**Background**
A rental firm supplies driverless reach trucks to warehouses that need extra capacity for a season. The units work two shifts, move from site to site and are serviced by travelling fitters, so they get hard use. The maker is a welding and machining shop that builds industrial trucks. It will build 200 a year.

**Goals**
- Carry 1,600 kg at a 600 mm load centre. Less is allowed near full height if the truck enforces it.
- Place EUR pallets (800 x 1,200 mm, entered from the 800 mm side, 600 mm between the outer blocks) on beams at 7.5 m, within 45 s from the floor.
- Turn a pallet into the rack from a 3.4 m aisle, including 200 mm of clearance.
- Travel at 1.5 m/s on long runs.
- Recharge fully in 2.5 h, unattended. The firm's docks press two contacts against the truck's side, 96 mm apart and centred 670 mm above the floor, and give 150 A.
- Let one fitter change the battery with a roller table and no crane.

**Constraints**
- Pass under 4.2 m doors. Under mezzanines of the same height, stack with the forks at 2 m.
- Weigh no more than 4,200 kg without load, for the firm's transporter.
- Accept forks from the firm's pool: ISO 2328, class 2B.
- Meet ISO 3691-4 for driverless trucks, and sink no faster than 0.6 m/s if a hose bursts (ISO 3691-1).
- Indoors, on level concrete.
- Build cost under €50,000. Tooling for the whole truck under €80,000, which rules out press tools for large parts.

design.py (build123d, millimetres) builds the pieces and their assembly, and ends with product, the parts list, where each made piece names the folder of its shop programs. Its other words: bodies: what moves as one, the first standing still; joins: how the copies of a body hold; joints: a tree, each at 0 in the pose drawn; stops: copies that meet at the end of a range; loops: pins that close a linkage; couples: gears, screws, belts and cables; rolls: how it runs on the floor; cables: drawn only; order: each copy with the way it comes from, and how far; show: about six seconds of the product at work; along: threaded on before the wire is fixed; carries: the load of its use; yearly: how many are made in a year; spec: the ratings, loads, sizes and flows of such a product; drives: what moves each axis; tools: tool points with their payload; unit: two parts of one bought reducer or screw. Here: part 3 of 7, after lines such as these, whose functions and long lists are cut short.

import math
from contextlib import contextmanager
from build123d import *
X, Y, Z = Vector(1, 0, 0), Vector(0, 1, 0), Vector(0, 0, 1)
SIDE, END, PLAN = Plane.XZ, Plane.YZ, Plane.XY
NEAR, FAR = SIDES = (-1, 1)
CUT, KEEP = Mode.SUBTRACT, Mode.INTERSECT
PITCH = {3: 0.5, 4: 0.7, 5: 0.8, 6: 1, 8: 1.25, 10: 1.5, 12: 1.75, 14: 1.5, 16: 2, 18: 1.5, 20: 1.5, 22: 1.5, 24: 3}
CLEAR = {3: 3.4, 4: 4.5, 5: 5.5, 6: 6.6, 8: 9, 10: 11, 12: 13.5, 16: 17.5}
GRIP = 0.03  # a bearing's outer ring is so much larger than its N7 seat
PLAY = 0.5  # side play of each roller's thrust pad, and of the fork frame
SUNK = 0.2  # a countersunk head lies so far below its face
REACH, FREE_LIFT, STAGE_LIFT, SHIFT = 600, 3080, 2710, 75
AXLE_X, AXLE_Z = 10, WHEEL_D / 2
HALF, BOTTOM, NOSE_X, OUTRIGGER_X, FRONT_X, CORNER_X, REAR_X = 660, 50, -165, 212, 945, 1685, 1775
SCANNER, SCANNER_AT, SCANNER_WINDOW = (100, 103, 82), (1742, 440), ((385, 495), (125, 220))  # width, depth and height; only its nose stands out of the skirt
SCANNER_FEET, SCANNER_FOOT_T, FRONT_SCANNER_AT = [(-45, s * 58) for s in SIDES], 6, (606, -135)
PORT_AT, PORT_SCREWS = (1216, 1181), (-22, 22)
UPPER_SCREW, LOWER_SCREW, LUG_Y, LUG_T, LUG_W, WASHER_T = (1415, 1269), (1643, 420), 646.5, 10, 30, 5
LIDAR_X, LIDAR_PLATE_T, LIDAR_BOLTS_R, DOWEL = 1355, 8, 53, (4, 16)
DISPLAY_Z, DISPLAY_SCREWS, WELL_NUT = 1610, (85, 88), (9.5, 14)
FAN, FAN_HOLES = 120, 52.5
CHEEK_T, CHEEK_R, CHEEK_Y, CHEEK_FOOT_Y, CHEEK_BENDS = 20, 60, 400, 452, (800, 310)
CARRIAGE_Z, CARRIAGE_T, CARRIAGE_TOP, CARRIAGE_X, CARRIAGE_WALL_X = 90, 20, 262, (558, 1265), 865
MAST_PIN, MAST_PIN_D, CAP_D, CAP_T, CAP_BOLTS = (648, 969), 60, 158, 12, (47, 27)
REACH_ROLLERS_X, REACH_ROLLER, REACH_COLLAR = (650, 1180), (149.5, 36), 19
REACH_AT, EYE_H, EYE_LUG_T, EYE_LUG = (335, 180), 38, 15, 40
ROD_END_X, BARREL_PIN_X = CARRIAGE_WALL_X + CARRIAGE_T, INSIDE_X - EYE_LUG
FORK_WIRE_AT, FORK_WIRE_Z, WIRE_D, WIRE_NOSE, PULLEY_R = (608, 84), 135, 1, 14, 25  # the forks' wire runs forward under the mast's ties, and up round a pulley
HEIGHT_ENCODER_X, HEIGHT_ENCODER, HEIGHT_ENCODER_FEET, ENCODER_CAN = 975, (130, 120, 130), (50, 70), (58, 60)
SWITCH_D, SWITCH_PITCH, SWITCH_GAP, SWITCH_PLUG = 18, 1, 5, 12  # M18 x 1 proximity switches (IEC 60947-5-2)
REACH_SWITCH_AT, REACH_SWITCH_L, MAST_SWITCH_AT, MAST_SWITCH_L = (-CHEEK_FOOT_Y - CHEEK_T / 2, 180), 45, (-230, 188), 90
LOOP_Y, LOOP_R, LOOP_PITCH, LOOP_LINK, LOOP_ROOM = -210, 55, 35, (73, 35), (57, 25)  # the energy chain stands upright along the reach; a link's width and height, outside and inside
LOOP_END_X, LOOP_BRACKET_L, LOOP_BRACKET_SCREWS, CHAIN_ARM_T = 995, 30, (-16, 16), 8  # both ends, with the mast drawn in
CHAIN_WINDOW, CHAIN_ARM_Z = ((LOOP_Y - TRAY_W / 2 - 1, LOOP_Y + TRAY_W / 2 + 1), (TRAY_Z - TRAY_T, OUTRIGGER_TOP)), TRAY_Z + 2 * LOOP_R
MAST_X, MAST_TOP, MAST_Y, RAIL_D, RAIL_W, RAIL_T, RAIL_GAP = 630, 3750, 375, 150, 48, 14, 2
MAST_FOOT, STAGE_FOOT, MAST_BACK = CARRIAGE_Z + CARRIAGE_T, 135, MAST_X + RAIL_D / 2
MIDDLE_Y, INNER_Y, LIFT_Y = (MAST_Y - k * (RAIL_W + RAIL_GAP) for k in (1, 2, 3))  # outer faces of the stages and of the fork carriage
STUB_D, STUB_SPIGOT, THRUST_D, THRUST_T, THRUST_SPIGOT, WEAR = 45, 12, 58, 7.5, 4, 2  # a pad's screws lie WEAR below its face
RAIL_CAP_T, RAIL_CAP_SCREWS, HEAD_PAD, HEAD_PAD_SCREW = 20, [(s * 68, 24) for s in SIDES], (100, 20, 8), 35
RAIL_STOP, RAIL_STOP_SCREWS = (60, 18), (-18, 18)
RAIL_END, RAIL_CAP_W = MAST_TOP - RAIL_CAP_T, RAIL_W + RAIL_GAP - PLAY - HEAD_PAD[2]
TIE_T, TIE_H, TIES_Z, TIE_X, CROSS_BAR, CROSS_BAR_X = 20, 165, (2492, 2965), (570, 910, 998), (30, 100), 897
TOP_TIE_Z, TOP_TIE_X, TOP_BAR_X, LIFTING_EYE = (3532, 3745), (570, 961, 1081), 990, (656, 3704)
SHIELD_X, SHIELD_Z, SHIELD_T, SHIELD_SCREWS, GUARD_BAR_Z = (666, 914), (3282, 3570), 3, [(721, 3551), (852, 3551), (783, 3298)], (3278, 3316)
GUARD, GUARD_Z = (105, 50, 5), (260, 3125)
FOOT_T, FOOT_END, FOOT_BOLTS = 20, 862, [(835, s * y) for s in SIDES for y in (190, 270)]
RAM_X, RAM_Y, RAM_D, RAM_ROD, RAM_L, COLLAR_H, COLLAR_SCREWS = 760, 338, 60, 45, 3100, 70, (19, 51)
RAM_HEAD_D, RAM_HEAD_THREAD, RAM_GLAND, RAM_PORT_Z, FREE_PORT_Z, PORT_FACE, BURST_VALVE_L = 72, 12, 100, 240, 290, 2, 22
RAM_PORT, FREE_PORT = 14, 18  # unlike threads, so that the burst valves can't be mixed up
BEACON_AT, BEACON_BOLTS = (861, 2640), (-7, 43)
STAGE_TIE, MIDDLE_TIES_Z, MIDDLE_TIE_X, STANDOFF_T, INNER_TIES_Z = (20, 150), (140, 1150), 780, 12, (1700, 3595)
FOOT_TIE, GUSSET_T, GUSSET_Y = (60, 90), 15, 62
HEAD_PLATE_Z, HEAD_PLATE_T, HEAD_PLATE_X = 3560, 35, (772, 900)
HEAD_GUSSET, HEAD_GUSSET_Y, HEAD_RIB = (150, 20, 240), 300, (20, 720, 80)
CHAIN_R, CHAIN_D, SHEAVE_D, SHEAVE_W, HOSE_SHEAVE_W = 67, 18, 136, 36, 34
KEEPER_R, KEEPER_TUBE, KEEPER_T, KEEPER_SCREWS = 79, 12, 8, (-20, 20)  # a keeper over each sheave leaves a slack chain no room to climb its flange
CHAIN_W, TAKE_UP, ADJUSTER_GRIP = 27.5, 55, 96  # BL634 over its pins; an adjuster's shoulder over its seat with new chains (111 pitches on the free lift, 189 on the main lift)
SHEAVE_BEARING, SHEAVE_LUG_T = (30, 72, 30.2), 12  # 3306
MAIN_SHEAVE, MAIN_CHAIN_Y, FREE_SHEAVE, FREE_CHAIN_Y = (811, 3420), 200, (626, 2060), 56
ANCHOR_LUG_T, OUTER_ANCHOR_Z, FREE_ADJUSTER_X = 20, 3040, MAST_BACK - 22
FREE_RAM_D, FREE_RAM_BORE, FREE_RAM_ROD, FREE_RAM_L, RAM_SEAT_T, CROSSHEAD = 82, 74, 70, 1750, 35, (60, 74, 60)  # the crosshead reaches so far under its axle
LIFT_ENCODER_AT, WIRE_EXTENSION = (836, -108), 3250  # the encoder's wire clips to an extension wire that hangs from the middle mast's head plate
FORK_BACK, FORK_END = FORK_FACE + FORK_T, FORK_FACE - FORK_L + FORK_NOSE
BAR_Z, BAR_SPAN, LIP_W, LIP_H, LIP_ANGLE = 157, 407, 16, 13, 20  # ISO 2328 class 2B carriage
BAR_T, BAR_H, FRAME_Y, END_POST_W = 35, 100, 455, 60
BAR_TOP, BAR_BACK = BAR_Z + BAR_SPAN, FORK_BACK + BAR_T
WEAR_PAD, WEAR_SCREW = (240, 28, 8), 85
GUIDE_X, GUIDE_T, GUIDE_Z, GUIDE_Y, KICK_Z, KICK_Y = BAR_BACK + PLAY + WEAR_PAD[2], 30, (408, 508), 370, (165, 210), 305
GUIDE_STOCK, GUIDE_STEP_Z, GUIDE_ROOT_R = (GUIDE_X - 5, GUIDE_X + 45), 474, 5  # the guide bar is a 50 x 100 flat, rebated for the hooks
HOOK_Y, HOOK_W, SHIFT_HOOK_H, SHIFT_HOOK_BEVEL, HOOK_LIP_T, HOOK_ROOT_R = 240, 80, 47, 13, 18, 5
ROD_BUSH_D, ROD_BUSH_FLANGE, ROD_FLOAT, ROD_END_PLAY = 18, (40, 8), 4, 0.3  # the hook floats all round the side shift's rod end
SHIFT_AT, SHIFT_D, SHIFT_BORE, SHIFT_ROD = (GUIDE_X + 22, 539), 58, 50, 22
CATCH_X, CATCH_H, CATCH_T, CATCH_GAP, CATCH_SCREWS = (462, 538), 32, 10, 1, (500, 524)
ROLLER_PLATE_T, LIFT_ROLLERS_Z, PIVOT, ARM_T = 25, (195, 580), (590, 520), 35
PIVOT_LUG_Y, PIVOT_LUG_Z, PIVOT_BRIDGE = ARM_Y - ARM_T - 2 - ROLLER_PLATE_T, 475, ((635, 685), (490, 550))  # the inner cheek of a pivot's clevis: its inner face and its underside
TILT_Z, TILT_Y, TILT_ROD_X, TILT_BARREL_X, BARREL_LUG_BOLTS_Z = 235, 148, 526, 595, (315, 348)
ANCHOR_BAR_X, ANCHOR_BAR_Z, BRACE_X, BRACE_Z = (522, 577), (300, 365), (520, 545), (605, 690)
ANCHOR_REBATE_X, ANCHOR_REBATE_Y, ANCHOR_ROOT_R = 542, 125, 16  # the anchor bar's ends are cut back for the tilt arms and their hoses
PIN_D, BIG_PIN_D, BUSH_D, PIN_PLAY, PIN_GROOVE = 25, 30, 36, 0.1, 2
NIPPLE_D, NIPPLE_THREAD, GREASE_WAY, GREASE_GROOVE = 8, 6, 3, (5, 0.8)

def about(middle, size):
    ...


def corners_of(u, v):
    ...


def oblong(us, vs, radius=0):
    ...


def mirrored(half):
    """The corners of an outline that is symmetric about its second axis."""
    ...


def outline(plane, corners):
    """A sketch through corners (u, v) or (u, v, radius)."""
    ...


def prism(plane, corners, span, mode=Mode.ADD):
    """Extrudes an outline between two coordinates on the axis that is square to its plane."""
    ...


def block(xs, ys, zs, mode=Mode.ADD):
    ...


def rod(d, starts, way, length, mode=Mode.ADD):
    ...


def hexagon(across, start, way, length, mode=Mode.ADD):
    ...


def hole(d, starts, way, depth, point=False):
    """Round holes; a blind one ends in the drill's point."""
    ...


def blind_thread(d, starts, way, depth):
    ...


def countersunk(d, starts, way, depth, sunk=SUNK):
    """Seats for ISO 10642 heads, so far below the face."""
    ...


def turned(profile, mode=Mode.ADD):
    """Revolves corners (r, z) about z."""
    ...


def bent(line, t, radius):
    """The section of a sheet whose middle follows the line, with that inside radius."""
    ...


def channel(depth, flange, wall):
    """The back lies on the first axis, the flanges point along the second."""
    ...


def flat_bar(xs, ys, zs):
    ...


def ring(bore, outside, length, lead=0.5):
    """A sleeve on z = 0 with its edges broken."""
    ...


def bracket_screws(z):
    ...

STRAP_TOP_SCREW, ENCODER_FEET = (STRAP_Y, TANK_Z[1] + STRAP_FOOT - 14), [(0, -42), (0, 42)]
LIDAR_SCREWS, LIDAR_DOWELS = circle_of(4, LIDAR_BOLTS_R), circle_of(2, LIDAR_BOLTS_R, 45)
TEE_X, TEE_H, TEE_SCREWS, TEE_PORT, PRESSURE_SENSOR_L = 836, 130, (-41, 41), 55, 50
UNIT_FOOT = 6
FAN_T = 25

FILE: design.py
def make_fan():
    with BuildPart() as part:
        prism(PLAN, oblong(about(0, FAN), about(0, FAN), 6), (0, FAN_T))
        hole(FAN - 6, [(0, 0, 0)], Z, FAN_T)
        rod(44, [(0, 0, 0)], Z, FAN_T)
        with Locations((0, 0, FAN_T / 2)), PolarLocations(39, 7):
            Box(40, 22, 2, rotation=(35, 0, 0))
        hole(CLEAR[4], [(u, v, 0) for u, v in corners_of(FAN_HOLES, FAN_HOLES)], Z, FAN_T)
    return part.part


def make_horn():
    with BuildPart() as part:
        block(about(0, 24), (-70, 14), (0, 3))
        with Locations((0, -65, 0)):
            Cylinder(45, 32, align=(Align.CENTER, Align.CENTER, Align.MIN))
        hole(CLEAR[8], [(0, 0, 0)], Z, 3)
    return part.part


def make_safety_scanner():
    """About the axis of its mirror; it looks along x."""
    with BuildPart() as part:
        width, depth, height = SCANNER
        back = width / 2 - depth
        rod(width, [(0, 0, 0)], Z, 45)
        block((back, 0), about(0, width), (0, 45))
        block((back, back + 16), about(0, 2 * SCANNER_FEET[1][1] + 16), (0, SCANNER_FOOT_T))
        turned([(0, 45), (36, 45), (44, height - 8), (44, height), (0, height)])
        hole(CLEAR[6], [(u, v, 0) for u, v in SCANNER_FEET], Z, SCANNER_FOOT_T)
    return part.part


def make_lidar():
    with BuildPart() as part:
        turned([(0, 0), (61, 0), (61, 8), (46, 8), (46, 20), (40, 24), (40, 34), (37, 36), (37, 76), (45, 78), (45, 87), (42, 90), (0, 90)])
        hole(CLEAR[5], [(u, v, 0) for u, v in LIDAR_SCREWS], Z, 8)
        hole(DOWEL[0] + 0.05, [(u, v, 0) for u, v in LIDAR_DOWELS], Z, 8)
    return part.part


def make_display():
    with BuildPart() as part:
        prism(PLAN, oblong(about(0, 270), about(0, 200), 14), (0, 5))
        prism(PLAN, oblong(about(0, 256), about(0, 156), 10), (0, 22))
        block(about(0, 220), about(0, 126), (21, 22), CUT)
        hole(CLEAR[5], [(u, v, 0) for u, v in corners_of(*DISPLAY_SCREWS)], Z, 5)
    return part.part


def make_well_nut(wall):
    """Drawn up by its screw, it swells behind the thin wall."""
    with BuildPart() as part:
        r, length = WELL_NUT[0] / 2, WELL_NUT[1]
        turned([(2.5, -length), (r, -length), (r, -wall - 6), (r + 1, -wall - 2), (r + 1, -wall - 0.5), (r, -wall), (r, 0), (9, 0), (9, WASHER_T), (2.5, WASHER_T)])
    return part.part


def make_panel_switch(head):
    """On a 22 mm barrel; the panel's face is z = 0."""
    with BuildPart() as part:
        turned([(0, -48), (10, -48), (10, -14), (11, -14), (11, 0), *head])
    return part.part


def make_key_switch():
    """Its barrel stands in an oblong bezel."""
    with BuildPart() as part:
        add(make_panel_switch(KEY_HEAD))
        prism(PLAN, oblong(about(0, KEY_BEZEL[0]), about(0, KEY_BEZEL[1]), 2), (0, KEY_BEZEL[2]))
    return part.part


STOP_HEAD = [(15, 0), (15, 10), (9, 10), (9, 18), (20, 18), (20, 26, 4), (0, 31)]
KEY_HEAD, KEY_BEZEL = [(11, 9), (9, 12), (9, 20), (0, 20)], (32, 42, 4)
BUTTON_HEAD = [(15, 0), (15, 9), (12, 11), (12, 9), (0, 9)]
STOP_DISC_T = 1


def make_panel_nut():
    with BuildPart() as part:
        hexagon(27, (0, 0, 0), Z, 6)
        hole(22, [(0, 0, 0)], Z, 6)
    return part.part


def make_service_socket():
    with BuildPart() as part:
        prism(PLAN, oblong(about(0, 58), about(0, 46), 3), (0, 3))
        rod(25, [(0, 0, -28)], Z, 34)
        hole(CLEAR[4], [(u, 0, 0) for u in PORT_SCREWS], Z, 3)
    return part.part


BEACON_T, BEACON_FOOT_Z = 4, TIES_Z[0] + TIE_H + 12
BEACON_FOOT = Vector(BEACON_AT[0] + 4, 12 - MAST_Y, BEACON_FOOT_Z)


def beacon_line():
    y, z = -MAST_Y - TIE_T - BEACON_T / 2, BEACON_FOOT_Z - BEACON_T / 2
    return [(y, BEACON_AT[1] - 16), (y, z), (BEACON_FOOT.Y + 26, z)]


def make_beacon_bracket():
    with BuildPart() as part:
        prism(END, bent(beacon_line(), BEACON_T, BEACON_T), (BEACON_AT[0] - 22, BEACON_AT[0] + 62))
        hole(CLEAR[8], [(BEACON_AT[0] + u, -MAST_Y - TIE_T, BEACON_AT[1]) for u in BEACON_BOLTS], -Y, BEACON_T)
        hole(CLEAR[8], [BEACON_FOOT], -Z, BEACON_T)
    return part.part


def make_beacon():
    with BuildPart() as part:
        turned([(0, -14), (4, -14), (4, 0), (24, 0), (24, 35), (12, 37), (12, 53), (22, 71), (22, 93), (8, 93), (8, 199), (27, 199), (27, 204), (22, 211), (0, 211)])
    return part.part


def make_beacon_lens():
    with BuildPart() as part:
        turned([(8, 93), (24, 93), (27, 96), (27, 199), (24, 199), (24, 98), (8, 98)])
    return part.part


def make_draw_wire_encoder():
    """On its foot at z = 0; the wire leaves along z."""
    with BuildPart() as part:
        block(about(0, 44), about(0, 100), (0, 5))
        block(about(0, 44), about(0, 64), (0, 72))
        rod(10, [(0, 0, 72)], Z, WIRE_NOSE)
        hole(CLEAR[5], [(u, v, 0) for u, v in ENCODER_FEET], Z, 5)
    return part.part


def make_height_encoder():
    """On its foot at z = 0. Its 106 mm drum holds 10 m of wire in 30 turns; the wire leaves it at the bottom, along -x."""
    with BuildPart() as part:
        length, width, height = HEIGHT_ENCODER
        block(about(0, length), about(0, 2 * HEIGHT_ENCODER_FEET[1] + 18), (0, UNIT_FOOT))
        prism(SIDE, mirrored([(length / 2, 0), (length / 2, height, 20)]), about(0, width))
        rod(ENCODER_CAN[0], [(0, -width / 2, height / 2)], -Y, ENCODER_CAN[1])
        rod(16, [(-length / 2, 0, FORK_WIRE_Z - MAST_FOOT)], -X, WIRE_NOSE)
        hole(CLEAR[6], [(u, v, 0) for u, v in corners_of(*HEIGHT_ENCODER_FEET)], Z, UNIT_FOOT)
    return part.part


PULLEY_AT = Vector(FORK_WIRE_AT[0] + PULLEY_R, FORK_WIRE_AT[1], FORK_WIRE_Z + PULLEY_R)


def make_pulley_bracket():
    """Its origin is the wheel's middle."""
    with BuildPart() as part:
        foot = MAST_FOOT - PULLEY_AT.Z
        block(about(0, 100), about(0, 24), (foot, foot + 5))
        prism(SIDE, mirrored([(14, foot), (14, 14, 10)]), about(0, 24))
        block(about(0, 28), about(0, 10.4), (foot + 5, 14), CUT)
        rod(8, [(0, -12, 0)], Y, 24)
        hole(CLEAR[5], [(v, u, foot) for u, v in ENCODER_FEET], Z, 5)
    return part.part


def make_wire_pulley():
    with BuildPart() as part:
        half = [(4.05, 5), (PULLEY_R + 4, 5), (PULLEY_R + 4, 3), (PULLEY_R - WIRE_D / 2, WIRE_D)]
        turned(half + [(r, -z) for r, z in half[::-1]])
    return part.part


def make_position_switch(length):
    """Its sensing face is z = 0, and looks along -z. Both outputs are on only while steel stands before it."""
    with BuildPart() as part:
        turned([(0, 0), (SWITCH_D / 2 - 0.5, 0), (SWITCH_D / 2, 0.5), (SWITCH_D / 2, length), (6, length), (6, length + SWITCH_PLUG), (0, length + SWITCH_PLUG)])
    return part.part


def make_switch_nut():
    with BuildPart() as part:
        hexagon(24, (0, 0, 0), Z, 4)
        hole(SWITCH_D, [(0, 0, 0)], Z, 4)
    return part.part


# ======================================================================== cylinders

PISTON = 30


def make_barrel(outside, bore, rod_d, length, stroke, piston=PISTON, gland=40):
    """Along z from its base. The piston bottoms at both ends of the stroke."""
    with BuildPart() as part:
        floor = length - gland - stroke - piston
        turned([(0, 0), (outside / 2, 0), (outside / 2, length - 2), (outside / 2 - 2, length), (rod_d / 2 + 0.05, length), (rod_d / 2 + 0.05, length - gland), (bore / 2, length - gland), (bore / 2, floor), (0, floor)])
    return part.part


def piston_rod(bore, rod_d, start, end, piston=PISTON):
    turned([(0, start), (bore / 2 - 0.05, start), (bore / 2 - 0.05, start + piston), (rod_d / 2, start + piston), (rod_d / 2, end), (0, end)])


def eye(d, z, span):
    """A pin eye across the cylinder, along y."""
    rod(d, [(0, span[0], z)], Y, span[1] - span[0])
    hole(PIN_D + PIN_PLAY, [(0, span[0], z)], Y, span[1] - span[0])


REACH_L = BARREL_PIN_X - ROD_END_X
REACH_BARREL = (35, REACH_L - 100)  # from the rear pin


def make_reach_barrel():
    """From the rear pin along z, with its balance valve; y is upright."""
    with BuildPart() as part:
        with Locations((0, 0, REACH_BARREL[0])):
            add(make_barrel(60, 50, 32, REACH_BARREL[1] - REACH_BARREL[0], REACH))
        block(about(0, 36), about(0, EYE_H), (0, REACH_BARREL[0]))
        block(about(0, 44), (28, 62), (500, 580))
        eye(52, 0, about(0, EYE_H))
    return part.part


def make_reach_rod():
    with BuildPart() as part:
        piston_rod(50, 32, REACH_BARREL[1] - 40 - REACH - PISTON, REACH_L)
        hole(16, [(0, 0, REACH_L)], -Z, 34)
    return part.part


FOOT_TOP = MAST_FOOT + FOOT_T


def base_port(outside, z, thread):
    """A ram's only port, spot-faced for the burst valve."""
    hole(28, [(outside / 2, 0, z)], -X, PORT_FACE)
    hole(thread, [(outside / 2, 0, z)], -X, PORT_FACE + 13)


def make_main_ram_barrel():
    """It is bolted to its collar by a ring on the gland, above the piston's way."""
    with BuildPart() as part:
        add(make_barrel(RAM_D, 52, RAM_ROD, RAM_L, STAGE_LIFT, gland=RAM_GLAND))
        rod(24.8, [(0, 0, -15)], Z, 15)
        with Locations((0, 0, COLLAR_Z - FOOT_TOP)):
            add(ring(RAM_D - 2, RAM_HEAD_D, COLLAR_H))
        for s in SIDES:
            hole(10, [(0, s * RAM_HEAD_D / 2, COLLAR_Z - FOOT_TOP + z) for z in COLLAR_SCREWS], Y * -s, RAM_HEAD_THREAD)
        base_port(RAM_D, RAM_PORT_Z - FOOT_TOP, RAM_PORT)
    return part.part


def make_main_ram_rod():
    with BuildPart() as part:
        top = HEAD_PLATE_Z - FOOT_TOP
        piston_rod(52, RAM_ROD, RAM_L - RAM_GLAND - STAGE_LIFT - PISTON, top)
        hole(16, [(0, 0, top)], -Z, 32)
    return part.part


RAM_SEAT_TOP = STAGE_FOOT + RAM_SEAT_T
CROSSHEAD_Z = FREE_SHEAVE[1] - CROSSHEAD[2]


def make_free_ram_barrel():
    with BuildPart() as part:
        add(make_barrel(FREE_RAM_D, FREE_RAM_BORE, FREE_RAM_ROD, FREE_RAM_L, FREE_LIFT / 2))
        rod(24.8, [(0, 0, 1 - RAM_SEAT_T)], Z, RAM_SEAT_T - 1)
        hole(10, [(0, 0, 1 - RAM_SEAT_T)], Z, 22)
        base_port(FREE_RAM_D, FREE_PORT_Z - RAM_SEAT_TOP, FREE_PORT)
    return part.part


def make_free_ram_rod():
    with BuildPart() as part:
        top = CROSSHEAD_Z - RAM_SEAT_TOP
        piston_rod(FREE_RAM_BORE, FREE_RAM_ROD, FREE_RAM_L - 40 - FREE_LIFT / 2 - PISTON, top)
        rod(24, [(0, 0, top)], Z, 26)
    return part.part


TILT_L, TILT_ARM = TILT_BARREL_X - TILT_ROD_X, PIVOT[1] - TILT_Z
TILT_IN, TILT_OUT, TILT_BARREL = 16, 26, (-101, 25)  # stroke each way with a little to spare; base and gland from the trunnions
TRUNNION_Y, TILT_VALVE, TILT_VALVE_TOP = LIFT_Y - ROLLER_PLATE_T - TILT_Y, (-90, -30), 52  # from the cylinder's axis to each bush
TRUNNION_TOP, TRUNNION_NIPPLE_Y, EYE_TOP = 32, 40, 20  # seats of the grease nipples


def make_tilt_barrel():
    """Hangs on trunnions at its gland, and carries its balance valves; z points to the rod's eye, x up."""
    with BuildPart() as part:
        base, front = TILT_BARREL
        block(about(0, 2 * TRUNNION_TOP), about(0, 2 * TRUNNION_Y - 2), about(0, 40))
        rod(BIG_PIN_D - PIN_PLAY, [(0, 2 - TRUNNION_Y - ROLLER_PLATE_T, 0)], Y, 2 * (TRUNNION_Y + ROLLER_PLATE_T - 2))
        block((20, TILT_VALVE_TOP), about(0, 40), TILT_VALVE)
        hole(58, [(0, 0, base)], Z, front - base)
        with Locations((0, 0, base)):
            add(make_barrel(60, 50, 28, front - base, TILT_IN + TILT_OUT))
        for s in SIDES:
            nipple, journal = s * TRUNNION_NIPPLE_Y, s * (TRUNNION_Y + ROLLER_PLATE_T / 2)
            hole(NIPPLE_D, [(TRUNNION_TOP, nipple, 0)], -X, TRUNNION_TOP + 4)
            hole(GREASE_WAY + 1, [(0, nipple, 0)], Y * s, abs(journal - nipple) + 3)
            hole(GREASE_WAY, [(0, journal, 0)], X, BIG_PIN_D / 2)
    return part.part


def make_tilt_rod():
    with BuildPart() as part:
        piston_rod(50, 28, TILT_BARREL[1] - 40 - TILT_OUT - PISTON, TILT_L)
        eye(2 * EYE_TOP + 1, TILT_L, about(0, 28))
        hole(12, [(EYE_TOP, 0, TILT_L)], X, 1)
        hole(NIPPLE_D, [(EYE_TOP, 0, TILT_L)], -X, EYE_TOP)
    return part.part

SHIFT_BARREL, SHIFT_ROD_END = (-120, 110), HOOK_Y - HOOK_W / 2 - ROD_END_PLAY - ROD_BUSH_FLANGE[1]


def make_shift_barrel():
    """Along z, with a flange that lies on the guide bar's back; y points down."""
    with BuildPart() as part:
        with Locations((0, 0, SHIFT_BARREL[0])):
            add(make_barrel(SHIFT_D, SHIFT_BORE, SHIFT_ROD, SHIFT_BARREL[1] - SHIFT_BARREL[0], 2 * SHIFT, 20, 30))
        back = GUIDE_BACK - SHIFT_AT[0]
        block((back, back + 8), (24.5, SHIFT_AT[1] - GUIDE_STEP_Z - GUIDE_ROOT_R - 1), (SHIFT_SCREWS[0] - 20, SHIFT_SCREWS[-1] + 20))
        hole(CLEAR[10], [(back, SHIFT_AT[1] - SHIFT_SCREW_Z, z) for z in SHIFT_SCREWS], X, 8)
    return part.part


SHIFT_SCREWS, SHIFT_SCREW_Z = (-80, -40, 40, 80), 492


def make_shift_rod():
    with BuildPart() as part:
        piston_rod(SHIFT_BORE, SHIFT_ROD, SHIFT_BARREL[1] - 30 - SHIFT - 20, SHIFT_ROD_END, 20)
        hole(12, [(0, 0, SHIFT_ROD_END)], -Z, 28)
    return part.part


ROD_BUSH_L = HOOK_Y - SHIFT_ROD_END


def make_rod_bush():
    """Two are bolted nose to nose on the side shift's rod. Their flanges push and pull the hook; their shanks stand clear in its bore, so no weight reaches the rod as the pads wear."""
    with BuildPart() as part:
        bore, shank, flange, t = 6.25, ROD_BUSH_D / 2, ROD_BUSH_FLANGE[0] / 2, ROD_BUSH_FLANGE[1]
        turned([(bore, 0), (flange - 0.5, 0), (flange, 0.5), (flange, t - 0.5), (flange - 0.5, t), (shank, t), (shank, ROD_BUSH_L), (bore, ROD_BUSH_L)])
    return part.part


def make_pin(d, length, groove_at, play=PIN_PLAY):
    """Turned from quenched and tempered bar. A set screw stands in its groove."""
    with BuildPart() as part:
        r = (d - play) / 2
        a, b = about(groove_at, 6.4)
        turned([(0, 0), (r - 1, 0), (r, 1), (r, a), (d / 2 - PIN_GROOVE, a), (d / 2 - PIN_GROOVE, b), (r, b), (r, length - 1), (r - 1, length), (0, length)])
    return part.part


PIVOT_PIN_L = LIFT_Y - PIVOT_LUG_Y


def make_pivot_pin():
    """Fast in the tilt arm, it turns in a bush on each side. A nipple in its inner end greases both."""
    with BuildPart() as part:
        add(make_pin(BIG_PIN_D, PIVOT_PIN_L, PIVOT_PIN_L / 2))
        r, (width, depth), journals = BIG_PIN_D / 2, GREASE_GROOVE, (ROLLER_PLATE_T / 2, PIVOT_PIN_L - ROLLER_PLATE_T / 2)
        hole(NIPPLE_D, [(0, 0, 0)], Z, NIPPLE_THREAD + 3)
        hole(NIPPLE_D - PITCH[NIPPLE_D], [(0, 0, 0)], Z, journals[1] + 2, point=True)
        for z in journals:
            turned(oblong((r - depth, r), about(z, width)), CUT)
            hole(GREASE_WAY, [(0, -r, z)], Y, BIG_PIN_D)
    return part.part


def make_grease_nipple():
    """DIN 71412 A, M8."""
    with BuildPart() as part:
        turned([(0, -NIPPLE_THREAD), (NIPPLE_D / 2, -NIPPLE_THREAD), (NIPPLE_D / 2, 3), (2.2, 5), (3.25, 7), (2, 10), (0, 10)])
        hexagon(9, (0, 0, 0), Z, 3)
    return part.part


# ======================================================================== reach carriage

def cheek_line(side):
    top, foot = CHEEK_Y + CHEEK_T / 2, CHEEK_FOOT_Y + CHEEK_T / 2
    return [(side * top, 1100), (side * top, CHEEK_BENDS[0]), (side * foot, CHEEK_BENDS[1]), (side * foot, CARRIAGE_Z)]


def make_cheek(side):
    with BuildPart() as part:
        prism(END, bent(cheek_line(side), CHEEK_T, CHEEK_R), (CARRIAGE_X[0] - 10, CARRIAGE_X[1] + 10))
        with BuildSketch(SIDE):
            add(outline(PLAN, [(CARRIAGE_X[0], CARRIAGE_Z), (CARRIAGE_X[1], CARRIAGE_Z, 20), (CARRIAGE_X[1], CARRIAGE_TOP, 20), (890, CARRIAGE_TOP, 15), (864, CHEEK_BENDS[0] - 15), (864, 1015, 50),
                               (MAST_PIN[0], MAST_PIN[1] + 78), (590, MAST_PIN[1]), (590, CHEEK_BENDS[0] - 15), (CARRIAGE_X[0], CARRIAGE_TOP)]))
            with Locations(MAST_PIN):
                Circle(CAP_D / 2 + 2)
        extrude(amount=HALF, both=True, mode=KEEP)
        outside = side * (CHEEK_Y + CHEEK_T)
        hole(MAST_PIN_D + 0.5, [(MAST_PIN[0], outside, MAST_PIN[1])], Y * -side, CHEEK_T)
        hole(12, [(MAST_PIN[0] + u, outside, MAST_PIN[1] + v) for u, v in corners_of(*CAP_BOLTS)], Y * -side, CHEEK_T)
        hole(STUB_D, [(x, side * CHEEK_FOOT_Y, AXLE_Z) for x in REACH_ROLLERS_X], Y * side, CHEEK_T)
    return part.part


FRONT_SCANNER_SCREWS = [(FRONT_SCANNER_AT[0] - u, FRONT_SCANNER_AT[1] + v) for u, v in SCANNER_FEET]
HEIGHT_ENCODER_SCREWS = [(HEIGHT_ENCODER_X + u, FORK_WIRE_AT[1] + v) for u, v in corners_of(*HEIGHT_ENCODER_FEET)]
PULLEY_SCREWS = [(PULLEY_AT.X + v, PULLEY_AT.Y + u) for u, v in ENCODER_FEET]


def make_carriage_floor():
    with BuildPart() as part:
        block((CARRIAGE_X[0], CARRIAGE_X[1] - 40), about(0, 2 * CHEEK_FOOT_Y), (CARRIAGE_Z, MAST_FOOT))
        prism(PLAN, oblong((1060, 1170), (-300, 300), 40), (CARRIAGE_Z, MAST_FOOT), CUT)
        for d, spots in ((16, FOOT_BOLTS), (6, FRONT_SCANNER_SCREWS + HEIGHT_ENCODER_SCREWS), (5, PULLEY_SCREWS)):
            hole(d, [(x, y, MAST_FOOT) for x, y in spots], -Z, CARRIAGE_T)
    return part.part


def make_carriage_wall():
    with BuildPart() as part:
        block((CARRIAGE_WALL_X, ROD_END_X), about(0, 2 * CHEEK_FOOT_Y), (MAST_FOOT, MAST_FOOT + 150))
        hole(CLEAR[16], [(CARRIAGE_WALL_X, *REACH_AT)], X, CARRIAGE_T)
        hole(12, [(CARRIAGE_WALL_X, FORK_WIRE_AT[1], FORK_WIRE_Z)], X, CARRIAGE_T)
        hole(SWITCH_D, [(CARRIAGE_WALL_X, *MAST_SWITCH_AT)], X, CARRIAGE_T)
    return part.part


def make_chain_arm():
    """Stands back from the carriage's wall, and tows the energy chain's upper run."""
    with BuildPart() as part:
        block((ROD_END_X, LOOP_END_X), about(LOOP_Y, 80), (CHAIN_ARM_Z - CHAIN_ARM_T, CHAIN_ARM_Z))
        hole(5, bracket_screws(CHAIN_ARM_Z), -Z, CHAIN_ARM_T)
    return part.part


MAST_BOSS_T = CHEEK_Y - MAST_Y - 1


def make_mast_pin():
    """A flanged pin through the cheek into the mast's boss."""
    with BuildPart() as part:
        r, length = MAST_PIN_D / 2 - 0.1, CHEEK_T + MAST_BOSS_T - 1
        turned([(0, -length), (r - 2, -length), (r, 2 - length), (r, 0), (CAP_D / 2, 0), (CAP_D / 2, CAP_T - 2), (CAP_D / 2 - 2, CAP_T), (0, CAP_T)])
        hole(CLEAR[12], [(u, v, 0) for u, v in corners_of(*CAP_BOLTS)], Z, CAP_T)
    return part.part


def make_roller_stub(collar, width):
    """Welded through its rail or cheek from behind; z = 0 is that plate's face."""
    with BuildPart() as part:
        r, end = STUB_D / 2, collar + width - THRUST_SPIGOT - 0.2
        turned([(0, -STUB_SPIGOT), (r - 1.1, -STUB_SPIGOT), (r - 0.1, 1 - STUB_SPIGOT), (r - 0.1, 0), (31, 0), (31, collar), (r, collar), (r, end - 1), (r - 1, end), (0, end)])
        blind_thread(8, [(0, 0, end)], -Z, 18)
    return part.part


def bearing_ring(bore, outside, width, race, outer):
    """One ring of a bearing; its balls are drawn as a ridge of the inner ring."""
    with BuildPart() as part:
        r = race / 2 + (0.05 if outer else 0)
        ridge = [(r, width / 2 - 3), (r + 3, width / 2), (r, width / 2 + 3)]
        if outer:
            turned([(r, 0.3), *ridge, (r, width - 0.3), (outside / 2 - 1, width - 0.3), (outside / 2, width - 1.3), (outside / 2, 1.3), (outside / 2 - 1, 0.3)])
        else:
            turned([(bore / 2, 0), (r, 0), *ridge, (r, width), (bore / 2, width)])
    return part.part


def make_thrust_pad():
    """Its spigot stands in a roller's bore. It keeps the roller on its stub, and bears on the web of the rail that the roller runs in."""
    with BuildPart() as part:
        r, spigot = THRUST_D / 2, STUB_D / 2 - 0.1
        turned([(0, -THRUST_SPIGOT), (spigot - 0.5, -THRUST_SPIGOT), (spigot, 0.5 - THRUST_SPIGOT), (spigot, 0), (r, 0), (r, THRUST_T - 1.5), (r - 1.5, THRUST_T), (0, THRUST_T)])
        hole(21, [(0, 0, THRUST_T)], -Z, WEAR - SUNK)
        countersunk(8, [(0, 0, THRUST_T - WEAR + SUNK)], -Z, THRUST_T + THRUST_SPIGOT)
    return part.part


# ======================================================================== mast

def make_rail(foot, stubs, capped=True):
    """The web's outer face is y = 0, the flanges point to +y."""
    with BuildPart() as part:
        prism(PLAN, channel(RAIL_D, RAIL_W, RAIL_T), (foot, RAIL_END if capped else MAST_TOP))
        for z in stubs:
            hole(STUB_D, [(0, 0, z)], Y, RAIL_T)
        if capped:
            blind_thread(8, [(u, v, RAIL_END) for u, v in RAIL_CAP_SCREWS], -Z, 18)
        else:
            hole(8, [(u, 0, RAIL_CAP_Z) for u in RAIL_STOP_SCREWS], Y, RAIL_T)
    return part.part


RAIL_CAP_Z = RAIL_END + RAIL_CAP_T / 2


def make_rail_cap():
    """Shuts the head of a rail, so that the next stage's rollers can't run out, and carries the pad that guides that stage's web."""
    with BuildPart() as part:
        prism(PLAN, oblong(about(0, RAIL_D), (0, RAIL_CAP_W)), (RAIL_END, MAST_TOP))
        hole(CLEAR[8], [(u, v, RAIL_END) for u, v in RAIL_CAP_SCREWS], Z, RAIL_CAP_T)
        blind_thread(5, [(s * HEAD_PAD_SCREW, RAIL_CAP_W, RAIL_CAP_Z) for s in SIDES], -Y, 12)
    return part.part


def make_rail_stop():
    """Stands in the head of an inner rail, 9 past the end of the fork carriage's stroke."""
    with BuildPart() as part:
        block(about(0, RAIL_STOP[0]), (RAIL_T, RAIL_T + RAIL_STOP[1]), (RAIL_END, MAST_TOP))
        hole(CLEAR[8], [(u, RAIL_T, RAIL_CAP_Z) for u in RAIL_STOP_SCREWS], Y, RAIL_STOP[1])
    return part.part


def make_tie_plate(beacon=False):
    with BuildPart() as part:
        nose, shoulder, tail = TIE_X
        prism(SIDE, [(nose, 0, 80), (tail, 0, 45), (tail, 82, 40), (shoulder, TIE_H, 40), (nose, TIE_H, 80)], about(0, TIE_T))
        if beacon:
            hole(8, [(BEACON_AT[0] + u, -TIE_T / 2, BEACON_AT[1] - TIES_Z[0]) for u in BEACON_BOLTS], Y, TIE_T)
    return part.part


def make_top_tie_plate():
    with BuildPart() as part:
        (nose, shoulder, tail), (low, high) = TOP_TIE_X, TOP_TIE_Z
        prism(SIDE, [(nose, low, 104), (tail, low, 60), (tail, 3640, 50), (shoulder + 10, high, 40), (nose, high, 104)], about(0, TIE_T))
        hole(26, [(LIFTING_EYE[0], -TIE_T / 2, LIFTING_EYE[1])], Y, TIE_T)
        hole(6, [(x, -TIE_T / 2, z) for x, z in SHIELD_SCREWS[:2]], Y, TIE_T)
    return part.part


def make_cross_bar():
    return flat_bar((0, CROSS_BAR[0]), about(0, 2 * MAST_Y), (0, CROSS_BAR[1]))


def make_guard_bar():
    with BuildPart() as part:
        prism(SIDE, oblong((583, 880), GUARD_BAR_Z, 6), about(0, TIE_T))
        hole(6, [(SHIELD_SCREWS[2][0], -TIE_T / 2, SHIELD_SCREWS[2][1])], Y, TIE_T)
    return part.part


COLLAR_Z, COLLAR_X = TIES_Z[1] + TIE_H, about(RAM_X, 84)


def make_rail_strap():
    return flat_bar((COLLAR_X[0] - 66, COLLAR_X[0] - 1), about(0, 12), (COLLAR_Z, GUARD_BAR_Z[0]))


def make_sheave_shield():
    with BuildPart() as part:
        (front, rear), (low, high) = SHIELD_X, SHIELD_Z
        prism(SIDE, [(front + 20, low), (rear - 38, low), (rear - 38, low + 36), (rear, low + 36), (rear, high), (front, high), (front, low + 36), (front + 20, low + 36)], about(0, SHIELD_T))
        hole(CLEAR[6], [(x, -SHIELD_T / 2, z) for x, z in SHIELD_SCREWS], Y, SHIELD_T)
    return part.part


def make_ram_guard():
    """An angle over the main ram; its corner is the origin, its long leg runs to the rail."""
    with BuildPart() as part:
        long, short, wall = GUARD
        prism(PLAN, [(0, 0), (-long, 0), (-long, -wall), (-wall, -wall), (-wall, -short), (0, -short)], about(0, GUARD_Z[1] - GUARD_Z[0]))
    return part.part


COLLAR_OUT = RAM_HEAD_D / 2 + 15


def make_ram_collar():
    """A saddle: two bolts draw the ring on the ram's gland into it."""
    with BuildPart() as part:
        prism(PLAN, oblong(about(0, COLLAR_X[1] - COLLAR_X[0]), (15, COLLAR_OUT)), (0, COLLAR_H))
        hole(RAM_HEAD_D, [(0, 0, 0)], Z, COLLAR_H)
        hole(CLEAR[10], [(0, COLLAR_OUT, z) for z in COLLAR_SCREWS], -Y, COLLAR_OUT)
    return part.part


def make_mast_boss():
    return ring(MAST_PIN_D, 100, MAST_BOSS_T, 1)


def make_mast_foot():
    with BuildPart() as part:
        prism(PLAN, [(x, y) for y, x in mirrored([(MAST_Y, MAST_BACK), (MAST_Y, MAST_BACK + 100), (MAST_Y - 75, FOOT_END)])], (MAST_FOOT, FOOT_TOP))
        for d, spots in ((CLEAR[16], FOOT_BOLTS), (25, [(RAM_X, s * RAM_Y) for s in SIDES]), (6, [(TEE_X, y) for y in TEE_SCREWS]),
                         (5, [(LIFT_ENCODER_AT[0] + u, LIFT_ENCODER_AT[1] + v) for u, v in ENCODER_FEET])):
            hole(d, [(x, y, FOOT_TOP) for x, y in spots], -Z, FOOT_T)
    return part.part


def make_anchor_lug():
    """Its origin is the middle of the anchor's hole, at its top; it is welded on at -x."""
    with BuildPart() as part:
        prism(PLAN, [(-ANCHOR_OFFSET, -20), (21, -20, 15), (21, 20, 15), (-ANCHOR_OFFSET, 20)], (-ANCHOR_LUG_T, 0))
        hole(CLEAR[16], [(0, 0, 0)], -Z, ANCHOR_LUG_T)
    return part.part


ANCHOR_OFFSET, ANCHOR_H = CROSS_BAR_X - MAIN_SHEAVE[0] - CHAIN_R, 60
RAIL_Y = MIDDLE_Y - RAIL_W  # where the middle rails' flanges end


def make_tie_standoff():
    return flat_bar((MAST_BACK, MIDDLE_TIE_X + STAGE_TIE[0]), about(0, STANDOFF_T), (0, STAGE_TIE[1]))


def make_stage_tie(half):
    return flat_bar((0, STAGE_TIE[0]), about(0, 2 * half), (0, STAGE_TIE[1]))


INNER_TIE_Y, INNER_ANCHOR_Z = INNER_Y - 12, RAM_SEAT_TOP + FOOT_TIE[1]
FOOT_ANCHORS = [(MAIN_SHEAVE[0] - CHAIN_R, s * MAIN_CHAIN_Y, INNER_ANCHOR_Z) for s in SIDES]


def make_foot_tie():
    """The inner frame's lowest tie is solid: the main chains lift it, and the free-lift ram's seat twists it."""
    with BuildPart() as part:
        block((MAST_BACK, MAST_BACK + FOOT_TIE[0]), about(0, 2 * INNER_TIE_Y), (RAM_SEAT_TOP, INNER_ANCHOR_Z))
        hole(CLEAR[16], FOOT_ANCHORS, -Z, FOOT_TIE[1])
    return part.part


def make_head_plate():
    """The middle frame's top tie: the rams push on it, and the sheaves hang under it."""
    with BuildPart() as part:
        front, rear = HEAD_PLATE_X
        edge = MAST_Y - 6
        half = [(RAIL_Y, front, 10), (RAIL_Y, MAST_BACK), (MIDDLE_Y, MAST_BACK), (MIDDLE_Y, MAST_BACK + 8), (edge, MAST_BACK + 20), (edge, rear - 70), (edge - 70, rear)]
        prism(PLAN, [(c[1], c[0], *c[2:]) for c in mirrored(half)], (HEAD_PLATE_Z, HEAD_PLATE_Z + HEAD_PLATE_T))
        hole(CLEAR[16], [(RAM_X, s * RAM_Y, HEAD_PLATE_Z) for s in SIDES], Z, HEAD_PLATE_T)
    return part.part


def make_head_gusset():
    """The sheaves hang behind the rams; it leads that twist from the head plate into a long seam beside the rail's web."""
    with BuildPart() as part:
        (length, t, height), toe = HEAD_GUSSET, 20
        prism(SIDE, [(0, 0), (length, 0), (length, -toe), (toe, -height), (0, -height)], about(0, t))
    return part.part


def make_head_rib():
    """Stands on the head plate from ram to ram, so that the plate doesn't sag and pry at the rails."""
    return flat_bar(about(0, HEAD_RIB[0]), about(0, HEAD_RIB[1]), (0, HEAD_RIB[2]))


SHEAVE_LUG_W = 76
MAIN_HOSE_Y = MAIN_CHAIN_Y - SHEAVE_W / 2 - 1 - HOSE_SHEAVE_W
SHEAVE_LUGS_Y = (MAIN_HOSE_Y - 1 - SHEAVE_LUG_T / 2, MAIN_CHAIN_Y + SHEAVE_W / 2 + 1 + SHEAVE_LUG_T / 2)
SHEAVE_PIN_L = SHEAVE_LUGS_Y[1] - SHEAVE_LUGS_Y[0] + SHEAVE_LUG_T
FREE_HOSE_Y = FREE_CHAIN_Y + SHEAVE_W / 2 + 1
AXLE_HALF = FREE_HOSE_Y + HOSE_SHEAVE_W + 0.5


def make_sheave_lug():
    with BuildPart() as part:
        w = SHEAVE_LUG_W / 2
        prism(SIDE, [(-w, -w, 30), (w, -w, 30), (w, HEAD_PLATE_Z - MAIN_SHEAVE[1]), (-w, HEAD_PLATE_Z - MAIN_SHEAVE[1])], about(0, SHEAVE_LUG_T))
        hole(BIG_PIN_D, [(0, -SHEAVE_LUG_T / 2, 0)], Y, SHEAVE_LUG_T)
        hole(6, [(0, 0, -w)], Z, w)
        hole(CLEAR[8], [(0, -SHEAVE_LUG_T / 2, KEEPER_R + KEEPER_TUBE / 2)], Y, SHEAVE_LUG_T)
    return part.part


def make_keeper_tube():
    return ring(CLEAR[8], KEEPER_TUBE, SHEAVE_PIN_L - 2 * SHEAVE_LUG_T, 0)


SHEAVE_SHOULDER = 3


def make_chain_sheave():
    with BuildPart() as part:
        seat, r, tread, w = (SHEAVE_BEARING[1] - GRIP) / 2, SHEAVE_D / 2, CHAIN_R - CHAIN_D / 2, SHEAVE_W
        flange = (w - CHAIN_W - 1.5) / 2
        turned([(seat - 4, 0), (r, 0), (r, flange), (tread, flange), (tread, w - flange), (r, w - flange), (r, w), (seat + 1, w), (seat, w - 1), (seat, SHEAVE_SHOULDER), (seat - 4, SHEAVE_SHOULDER)])
    return part.part


def make_sheave_spacer():
    return ring(BIG_PIN_D + 0.2, 42, 3.7, 0)


def make_hose_sheave(lines):
    """lines: the place and diameter of each hose or cable that runs over it."""
    with BuildPart() as part:
        r, bore, grooves = SHEAVE_D / 2, BIG_PIN_D / 2 + 0.15, []
        for z, d in lines:
            floor, (a, b) = CHAIN_R - d / 2 - 0.5, about(z, d + 1)
            grooves += [(r, a), (floor, a), (floor, b), (r, b)]
        turned([(bore + 0.5, 0), (r, 0), *grooves, (r, HOSE_SHEAVE_W), (bore + 0.5, HOSE_SHEAVE_W), (bore, HOSE_SHEAVE_W - 0.5), (bore, 0.5)])
    return part.part


ANCHOR_GRIP = ANCHOR_BAR_Z[1] - ANCHOR_BAR_Z[0]


def make_chain_anchor(grip):
    """A threaded leaf-chain anchor; its shoulder is z = 0."""
    with BuildPart() as part:
        rod(16, [(0, 0, -grip - 34)], Z, grip + 34)
        block(about(0, 20), about(0, 32), (0, ANCHOR_H))
        block(about(0, 20), about(0, 20), (22, ANCHOR_H), CUT)
        rod(8, [(0, -16, ANCHOR_H - 12)], Y, 32)
    return part.part


RAM_SEAT_FRONT = FREE_SHEAVE[0] - FREE_RAM_D / 2 - 3


def make_ram_seat():
    """Welded under the whole depth of the foot tie."""
    with BuildPart() as part:
        front, rear = RAM_SEAT_FRONT, MAST_BACK + FOOT_TIE[0]
        prism(PLAN, [(front, -GUSSET_Y, 25), (rear, -GUSSET_Y), (rear, GUSSET_Y), (front, GUSSET_Y, 25)], (STAGE_FOOT, RAM_SEAT_TOP))
        hole(25, [(FREE_SHEAVE[0], 0, STAGE_FOOT)], Z, RAM_SEAT_T)
    return part.part


def make_seat_gusset():
    with BuildPart() as part:
        toe = RAM_SEAT_FRONT + 30
        prism(SIDE, [(toe, RAM_SEAT_TOP), (MAST_BACK, RAM_SEAT_TOP), (MAST_BACK, INNER_ANCHOR_Z), (MAST_BACK - 15, INNER_ANCHOR_Z), (toe, RAM_SEAT_TOP + 15)], about(0, GUSSET_T))
    return part.part


RAM_GUIDE_T = 25


def make_ram_guide():
    """Reaches more than half way round the free-lift ram to steady it, and holds its chains' adjusters."""
    with BuildPart() as part:
        x, z = FREE_SHEAVE[0], INNER_TIES_Z[0] - RAM_GUIDE_T
        prism(PLAN, [(x - 22, -54, 8), (x + 30, -74), (MAST_BACK + STAGE_TIE[0], -74), (MAST_BACK + STAGE_TIE[0], 74), (x + 30, 74), (x - 22, 54, 8)], (z, z + RAM_GUIDE_T))
        hole(FREE_RAM_D + 1, [(x, 0, z)], Z, RAM_GUIDE_T)
        hole(CLEAR[16], [(FREE_ADJUSTER_X, s * FREE_CHAIN_Y, z) for s in SIDES], Z, RAM_GUIDE_T)
    return part.part


def make_crosshead():
    """Screwed onto the free-lift ram; its origin is the axle's middle."""
    with BuildPart() as part:
        depth, width, drop = CROSSHEAD
        block(about(0, depth), about(0, width), (-drop, KEEPER_R))
        hole(BIG_PIN_D, [(0, -width / 2, 0)], Y, width)
        hole(24, [(0, 0, -drop)], Z, 28)
        hole(21, [(0, 0, -drop)], Z, 34, point=True)
        hole(6, [(depth / 2, 0, 0)], -X, depth / 2)
        blind_thread(8, [(0, y, KEEPER_R) for y in KEEPER_SCREWS], -Z, 20)
    return part.part


def make_chain_keeper():
    """Lies on the crosshead, over its chains and hoses."""
    with BuildPart() as part:
        block(about(0, 40), about(0, 2 * AXLE_HALF), (0, KEEPER_T))
        hole(CLEAR[8], [(0, y, 0) for y in KEEPER_SCREWS], Z, KEEPER_T)
    return part.part


def make_sheave_axle():
    with BuildPart() as part:
        r, g = BIG_PIN_D / 2, BIG_PIN_D / 2 - PIN_GROOVE
        half = [(0, AXLE_HALF), (r - 1, AXLE_HALF), (r, AXLE_HALF - 1), (r, 3.2), (g, 3.2)]
        turned(half + [(u, -v) for u, v in half[::-1]])
        for s in SIDES:
            blind_thread(10, [(0, 0, s * AXLE_HALF)], Z * -s, 22)
    return part.part


# ======================================================================== fork carriage, tilt frame and forks

def make_roller_plate():
    with BuildPart() as part:
        front, rear, t = PIVOT[0] - 34, MAST_BACK - 12, ROLLER_PLATE_T
        prism(SIDE, [(front, 140, 15), (rear, 140, 25), (rear, BRACE_Z[1], 40), (BRACE_X[0], BRACE_Z[1]), (BRACE_X[0], BRACE_Z[0] - 5), (front, BRACE_Z[0] - 5, 8)], about(0, t))
        for d, spots in ((STUB_D, [(MAST_X, z) for z in LIFT_ROLLERS_Z]), (BUSH_D, [PIVOT, (TILT_BARREL_X, TILT_Z)])):
            hole(d, [(x, -t / 2, z) for x, z in spots], Y, t)
    return part.part


LIFT_INSIDE = LIFT_Y - ROLLER_PLATE_T
DIVERTER_X, DIVERTER_Y, DIVERTER_H, DIVERTER_SCREWS = 566, 117, 62, (-6, 12)
BARREL_LUG_Y = TILT_Y - TRUNNION_Y - ROLLER_PLATE_T / 2


def make_anchor_bar():
    with BuildPart() as part:
        front, back = ANCHOR_BAR_X
        half = [(front, ANCHOR_REBATE_Y, 0), (ANCHOR_REBATE_X, ANCHOR_REBATE_Y, ANCHOR_ROOT_R), (ANCHOR_REBATE_X, LIFT_INSIDE, 0), (back, LIFT_INSIDE, 0)]
        prism(PLAN, half + [(x, -y, r) for x, y, r in half[::-1]], ANCHOR_BAR_Z)
        x = FREE_SHEAVE[0] - CHAIN_R
        hole(CLEAR[16], [(x, s * FREE_CHAIN_Y, ANCHOR_BAR_Z[1]) for s in SIDES], -Z, ANCHOR_BAR_Z[1] - ANCHOR_BAR_Z[0])
        blind_thread(6, [(DIVERTER_X, s * (DIVERTER_Y + v), ANCHOR_BAR_Z[1]) for s in SIDES for v in DIVERTER_SCREWS], -Z, 16)
        hole(CLEAR[12], [(ANCHOR_BAR_X[0], s * BARREL_LUG_Y, z) for s in SIDES for z in BARREL_LUG_BOLTS_Z], X, ANCHOR_BAR_X[1] - ANCHOR_BAR_X[0])
    return part.part


def make_carriage_box():
    """The diverter valve on one side of the fork carriage, and the junction box on the other, have this outline."""
    with BuildPart() as part:
        prism(PLAN, oblong(about(0, 32), about(0, 82), 3), (0, DIVERTER_H))
        hole(CLEAR[6], [(0, v, 0) for v in DIVERTER_SCREWS], Z, DIVERTER_H)
    return part.part


def make_carriage_brace():
    return flat_bar(BRACE_X, about(0, 2 * LIFT_INSIDE), BRACE_Z)


def make_pivot_lug():
    """With the roller plate it forms a clevis round a tilt arm. It is welded to the brace above, and to the bridge behind the arm."""
    with BuildPart() as part:
        front, rear, t = PIVOT[0] - 34, MAST_BACK - 12, ROLLER_PLATE_T
        prism(SIDE, [(front, PIVOT_LUG_Z, 15), (rear, PIVOT_LUG_Z, 8), (rear, PIVOT_BRIDGE[1][1] + 10, 15), (PIVOT[0], BRACE_Z[1] - 10, 15), (BRACE_X[1], BRACE_Z[1] - 10), (BRACE_X[1], BRACE_Z[0]), (front, BRACE_Z[0] - 15)], about(0, t))
        hole(BUSH_D, [(PIVOT[0], -t / 2, PIVOT[1])], Y, t)
    return part.part


PIVOT_GAP = LIFT_INSIDE - PIVOT_LUG_Y - ROLLER_PLATE_T


def make_pivot_bridge():
    return flat_bar(PIVOT_BRIDGE[0], about(0, PIVOT_GAP), PIVOT_BRIDGE[1])


BARREL_LUG_R = 27


def make_barrel_lug():
    """Takes a tilt cylinder's inner trunnion; it is bolted behind the anchor bar, and bears under it."""
    with BuildPart() as part:
        (front, rear), (_, back), (low, high) = about(TILT_BARREL_X, 2 * BARREL_LUG_R), ANCHOR_BAR_X, ANCHOR_BAR_Z
        prism(SIDE, [(front, TILT_Z - BARREL_LUG_R, 12), (rear, TILT_Z - BARREL_LUG_R, 12), (rear, high, 12), (back, high), (back, low), (front, low)], about(0, ROLLER_PLATE_T))
        hole(BUSH_D, [(TILT_BARREL_X, -ROLLER_PLATE_T / 2, TILT_Z)], Y, ROLLER_PLATE_T)
        blind_thread(12, [(back, 0, z) for z in BARREL_LUG_BOLTS_Z], X, 28)
    return part.part


GUIDE_BACK = GUIDE_X + GUIDE_T
HOOK_LIP = (GUIDE_BACK + WEAR_PAD[2] + PLAY, GUIDE_BACK + WEAR_PAD[2] + PLAY + HOOK_LIP_T)
HOOK_SEAT, HOOK_DROP = GUIDE_Z[1] + WEAR_PAD[2], 28
CATCH_Z = BAR_Z + BAR_H + CATCH_GAP + CATCH_H / 2


def make_tilt_arm():
    """The guide bar is let into a slot, whose walls hold it against the hooks' pull even without the weld; that is bevelled, and runs all round with an 8 mm throat."""
    with BuildPart() as part:
        (px, pz), front, t, waist, horn = PIVOT, FORK_BACK + 5, ARM_T, ANCHOR_BAR_Z[1] + 11, BAR_TOP - BAR_H - 6
        slot = [(GUIDE_STOCK[1], GUIDE_STEP_Z), (GUIDE_STOCK[1], GUIDE_Z[0]), (GUIDE_STOCK[0] - 0.3, GUIDE_Z[0]), (GUIDE_STOCK[0] - 0.3, horn)]
        prism(SIDE, [(GUIDE_X, KICK_Z[1]), (TILT_ROD_X + 24, KICK_Z[1], 12), (TILT_ROD_X + 24, TILT_Z + 50, 8), (TILT_ROD_X + 2, TILT_Z + 62, 6), (TILT_ROD_X + 2, waist, 10), (px, waist, 30), (px + 35, 440, 30), (px + 35, pz + 35, 28),
                     (px - 35, pz + 35, 28), (px - 35, GUIDE_STEP_Z, 14), *slot, (front, horn, 6), (front, TILT_Z + 76), (BAR_BACK + 2, TILT_Z + 55), (BAR_BACK + 2, KICK_Z[1] + 5)], about(0, t))
        hole(BIG_PIN_D, [(px, -t / 2, pz)], Y, t)
        hole(6, [(px, 0, pz + 35)], -Z, 35)
        hole(PIN_D, [(TILT_ROD_X, -t / 2, TILT_Z)], Y, t)
        hole(10, [(x, -t / 2, CATCH_Z) for x in CATCH_SCREWS], Y, t)
    return part.part


def make_anti_lift_catch():
    """Bolted to a tilt arm once the fork frame hangs, it stands 1 above the lower fork bar: forks that are set down can't unhook the frame."""
    with BuildPart() as part:
        prism(SIDE, oblong(CATCH_X, about(CATCH_Z, CATCH_H), 3), about(0, CATCH_T))
        hole(CLEAR[10], [(x, -CATCH_T / 2, CATCH_Z) for x in CATCH_SCREWS], Y, CATCH_T)
    return part.part


def make_pivot_bush():
    return ring(BIG_PIN_D + 0.06, BUSH_D + 0.06, ROLLER_PLATE_T)  # pressing it in closes the bore to size


def make_rod_lug():
    with BuildPart() as part:
        prism(SIDE, [(GUIDE_X, KICK_Z[1]), (TILT_ROD_X + 24, KICK_Z[1], 12), (TILT_ROD_X + 24, TILT_Z + 24, 20), (GUIDE_X, TILT_Z + 24, 20)], about(0, EYE_LUG_T))
        hole(PIN_D, [(TILT_ROD_X, -EYE_LUG_T / 2, TILT_Z)], Y, EYE_LUG_T)
        hole(6, [(GUIDE_X, 0, TILT_Z)], X, TILT_ROD_X - GUIDE_X)
    return part.part


KICK_PAD_Y = KICK_Y - WEAR_PAD[0] / 2 - 5
TOP_PAD_Y, REAR_PAD_Y = HOOK_Y + 5, HOOK_Y - 5  # staggered, so that their screws pass each other
GUIDE_MIDDLE, REAR_PAD_Z = GUIDE_X + GUIDE_T / 2, GUIDE_Z[1] - WEAR_PAD[1] / 2


def pad_screws(y, screw=WEAR_SCREW):
    return [s * y + t * screw for s in SIDES for t in SIDES]

def make_guide_bar():
    """The fork frame hangs and slides on it."""
    with BuildPart() as part:
        (front, rear), (low, high) = GUIDE_STOCK, GUIDE_Z
        prism(SIDE, [(front, low), (rear, low), (rear, GUIDE_STEP_Z), (GUIDE_BACK, GUIDE_STEP_Z, GUIDE_ROOT_R), (GUIDE_BACK, high), (front, high)], about(0, 2 * GUIDE_Y))
        blind_thread(5, [(GUIDE_MIDDLE, y, GUIDE_Z[1]) for y in pad_screws(TOP_PAD_Y)], -Z, 12)
        blind_thread(5, [(GUIDE_BACK, y, REAR_PAD_Z) for y in pad_screws(REAR_PAD_Y)], -X, 12)
        hole(10, [(GUIDE_BACK, y, SHIFT_SCREW_Z) for y in SHIFT_SCREWS], -X, GUIDE_BACK - front)
    return part.part


def make_kick_bar():
    """The fork frame's lower bar leans on it."""
    with BuildPart() as part:
        block((GUIDE_X, GUIDE_BACK), about(0, 2 * KICK_Y), KICK_Z)
        blind_thread(5, [(GUIDE_X, y, sum(KICK_Z) / 2) for y in pad_screws(KICK_PAD_Y)], X, 12)
    return part.part
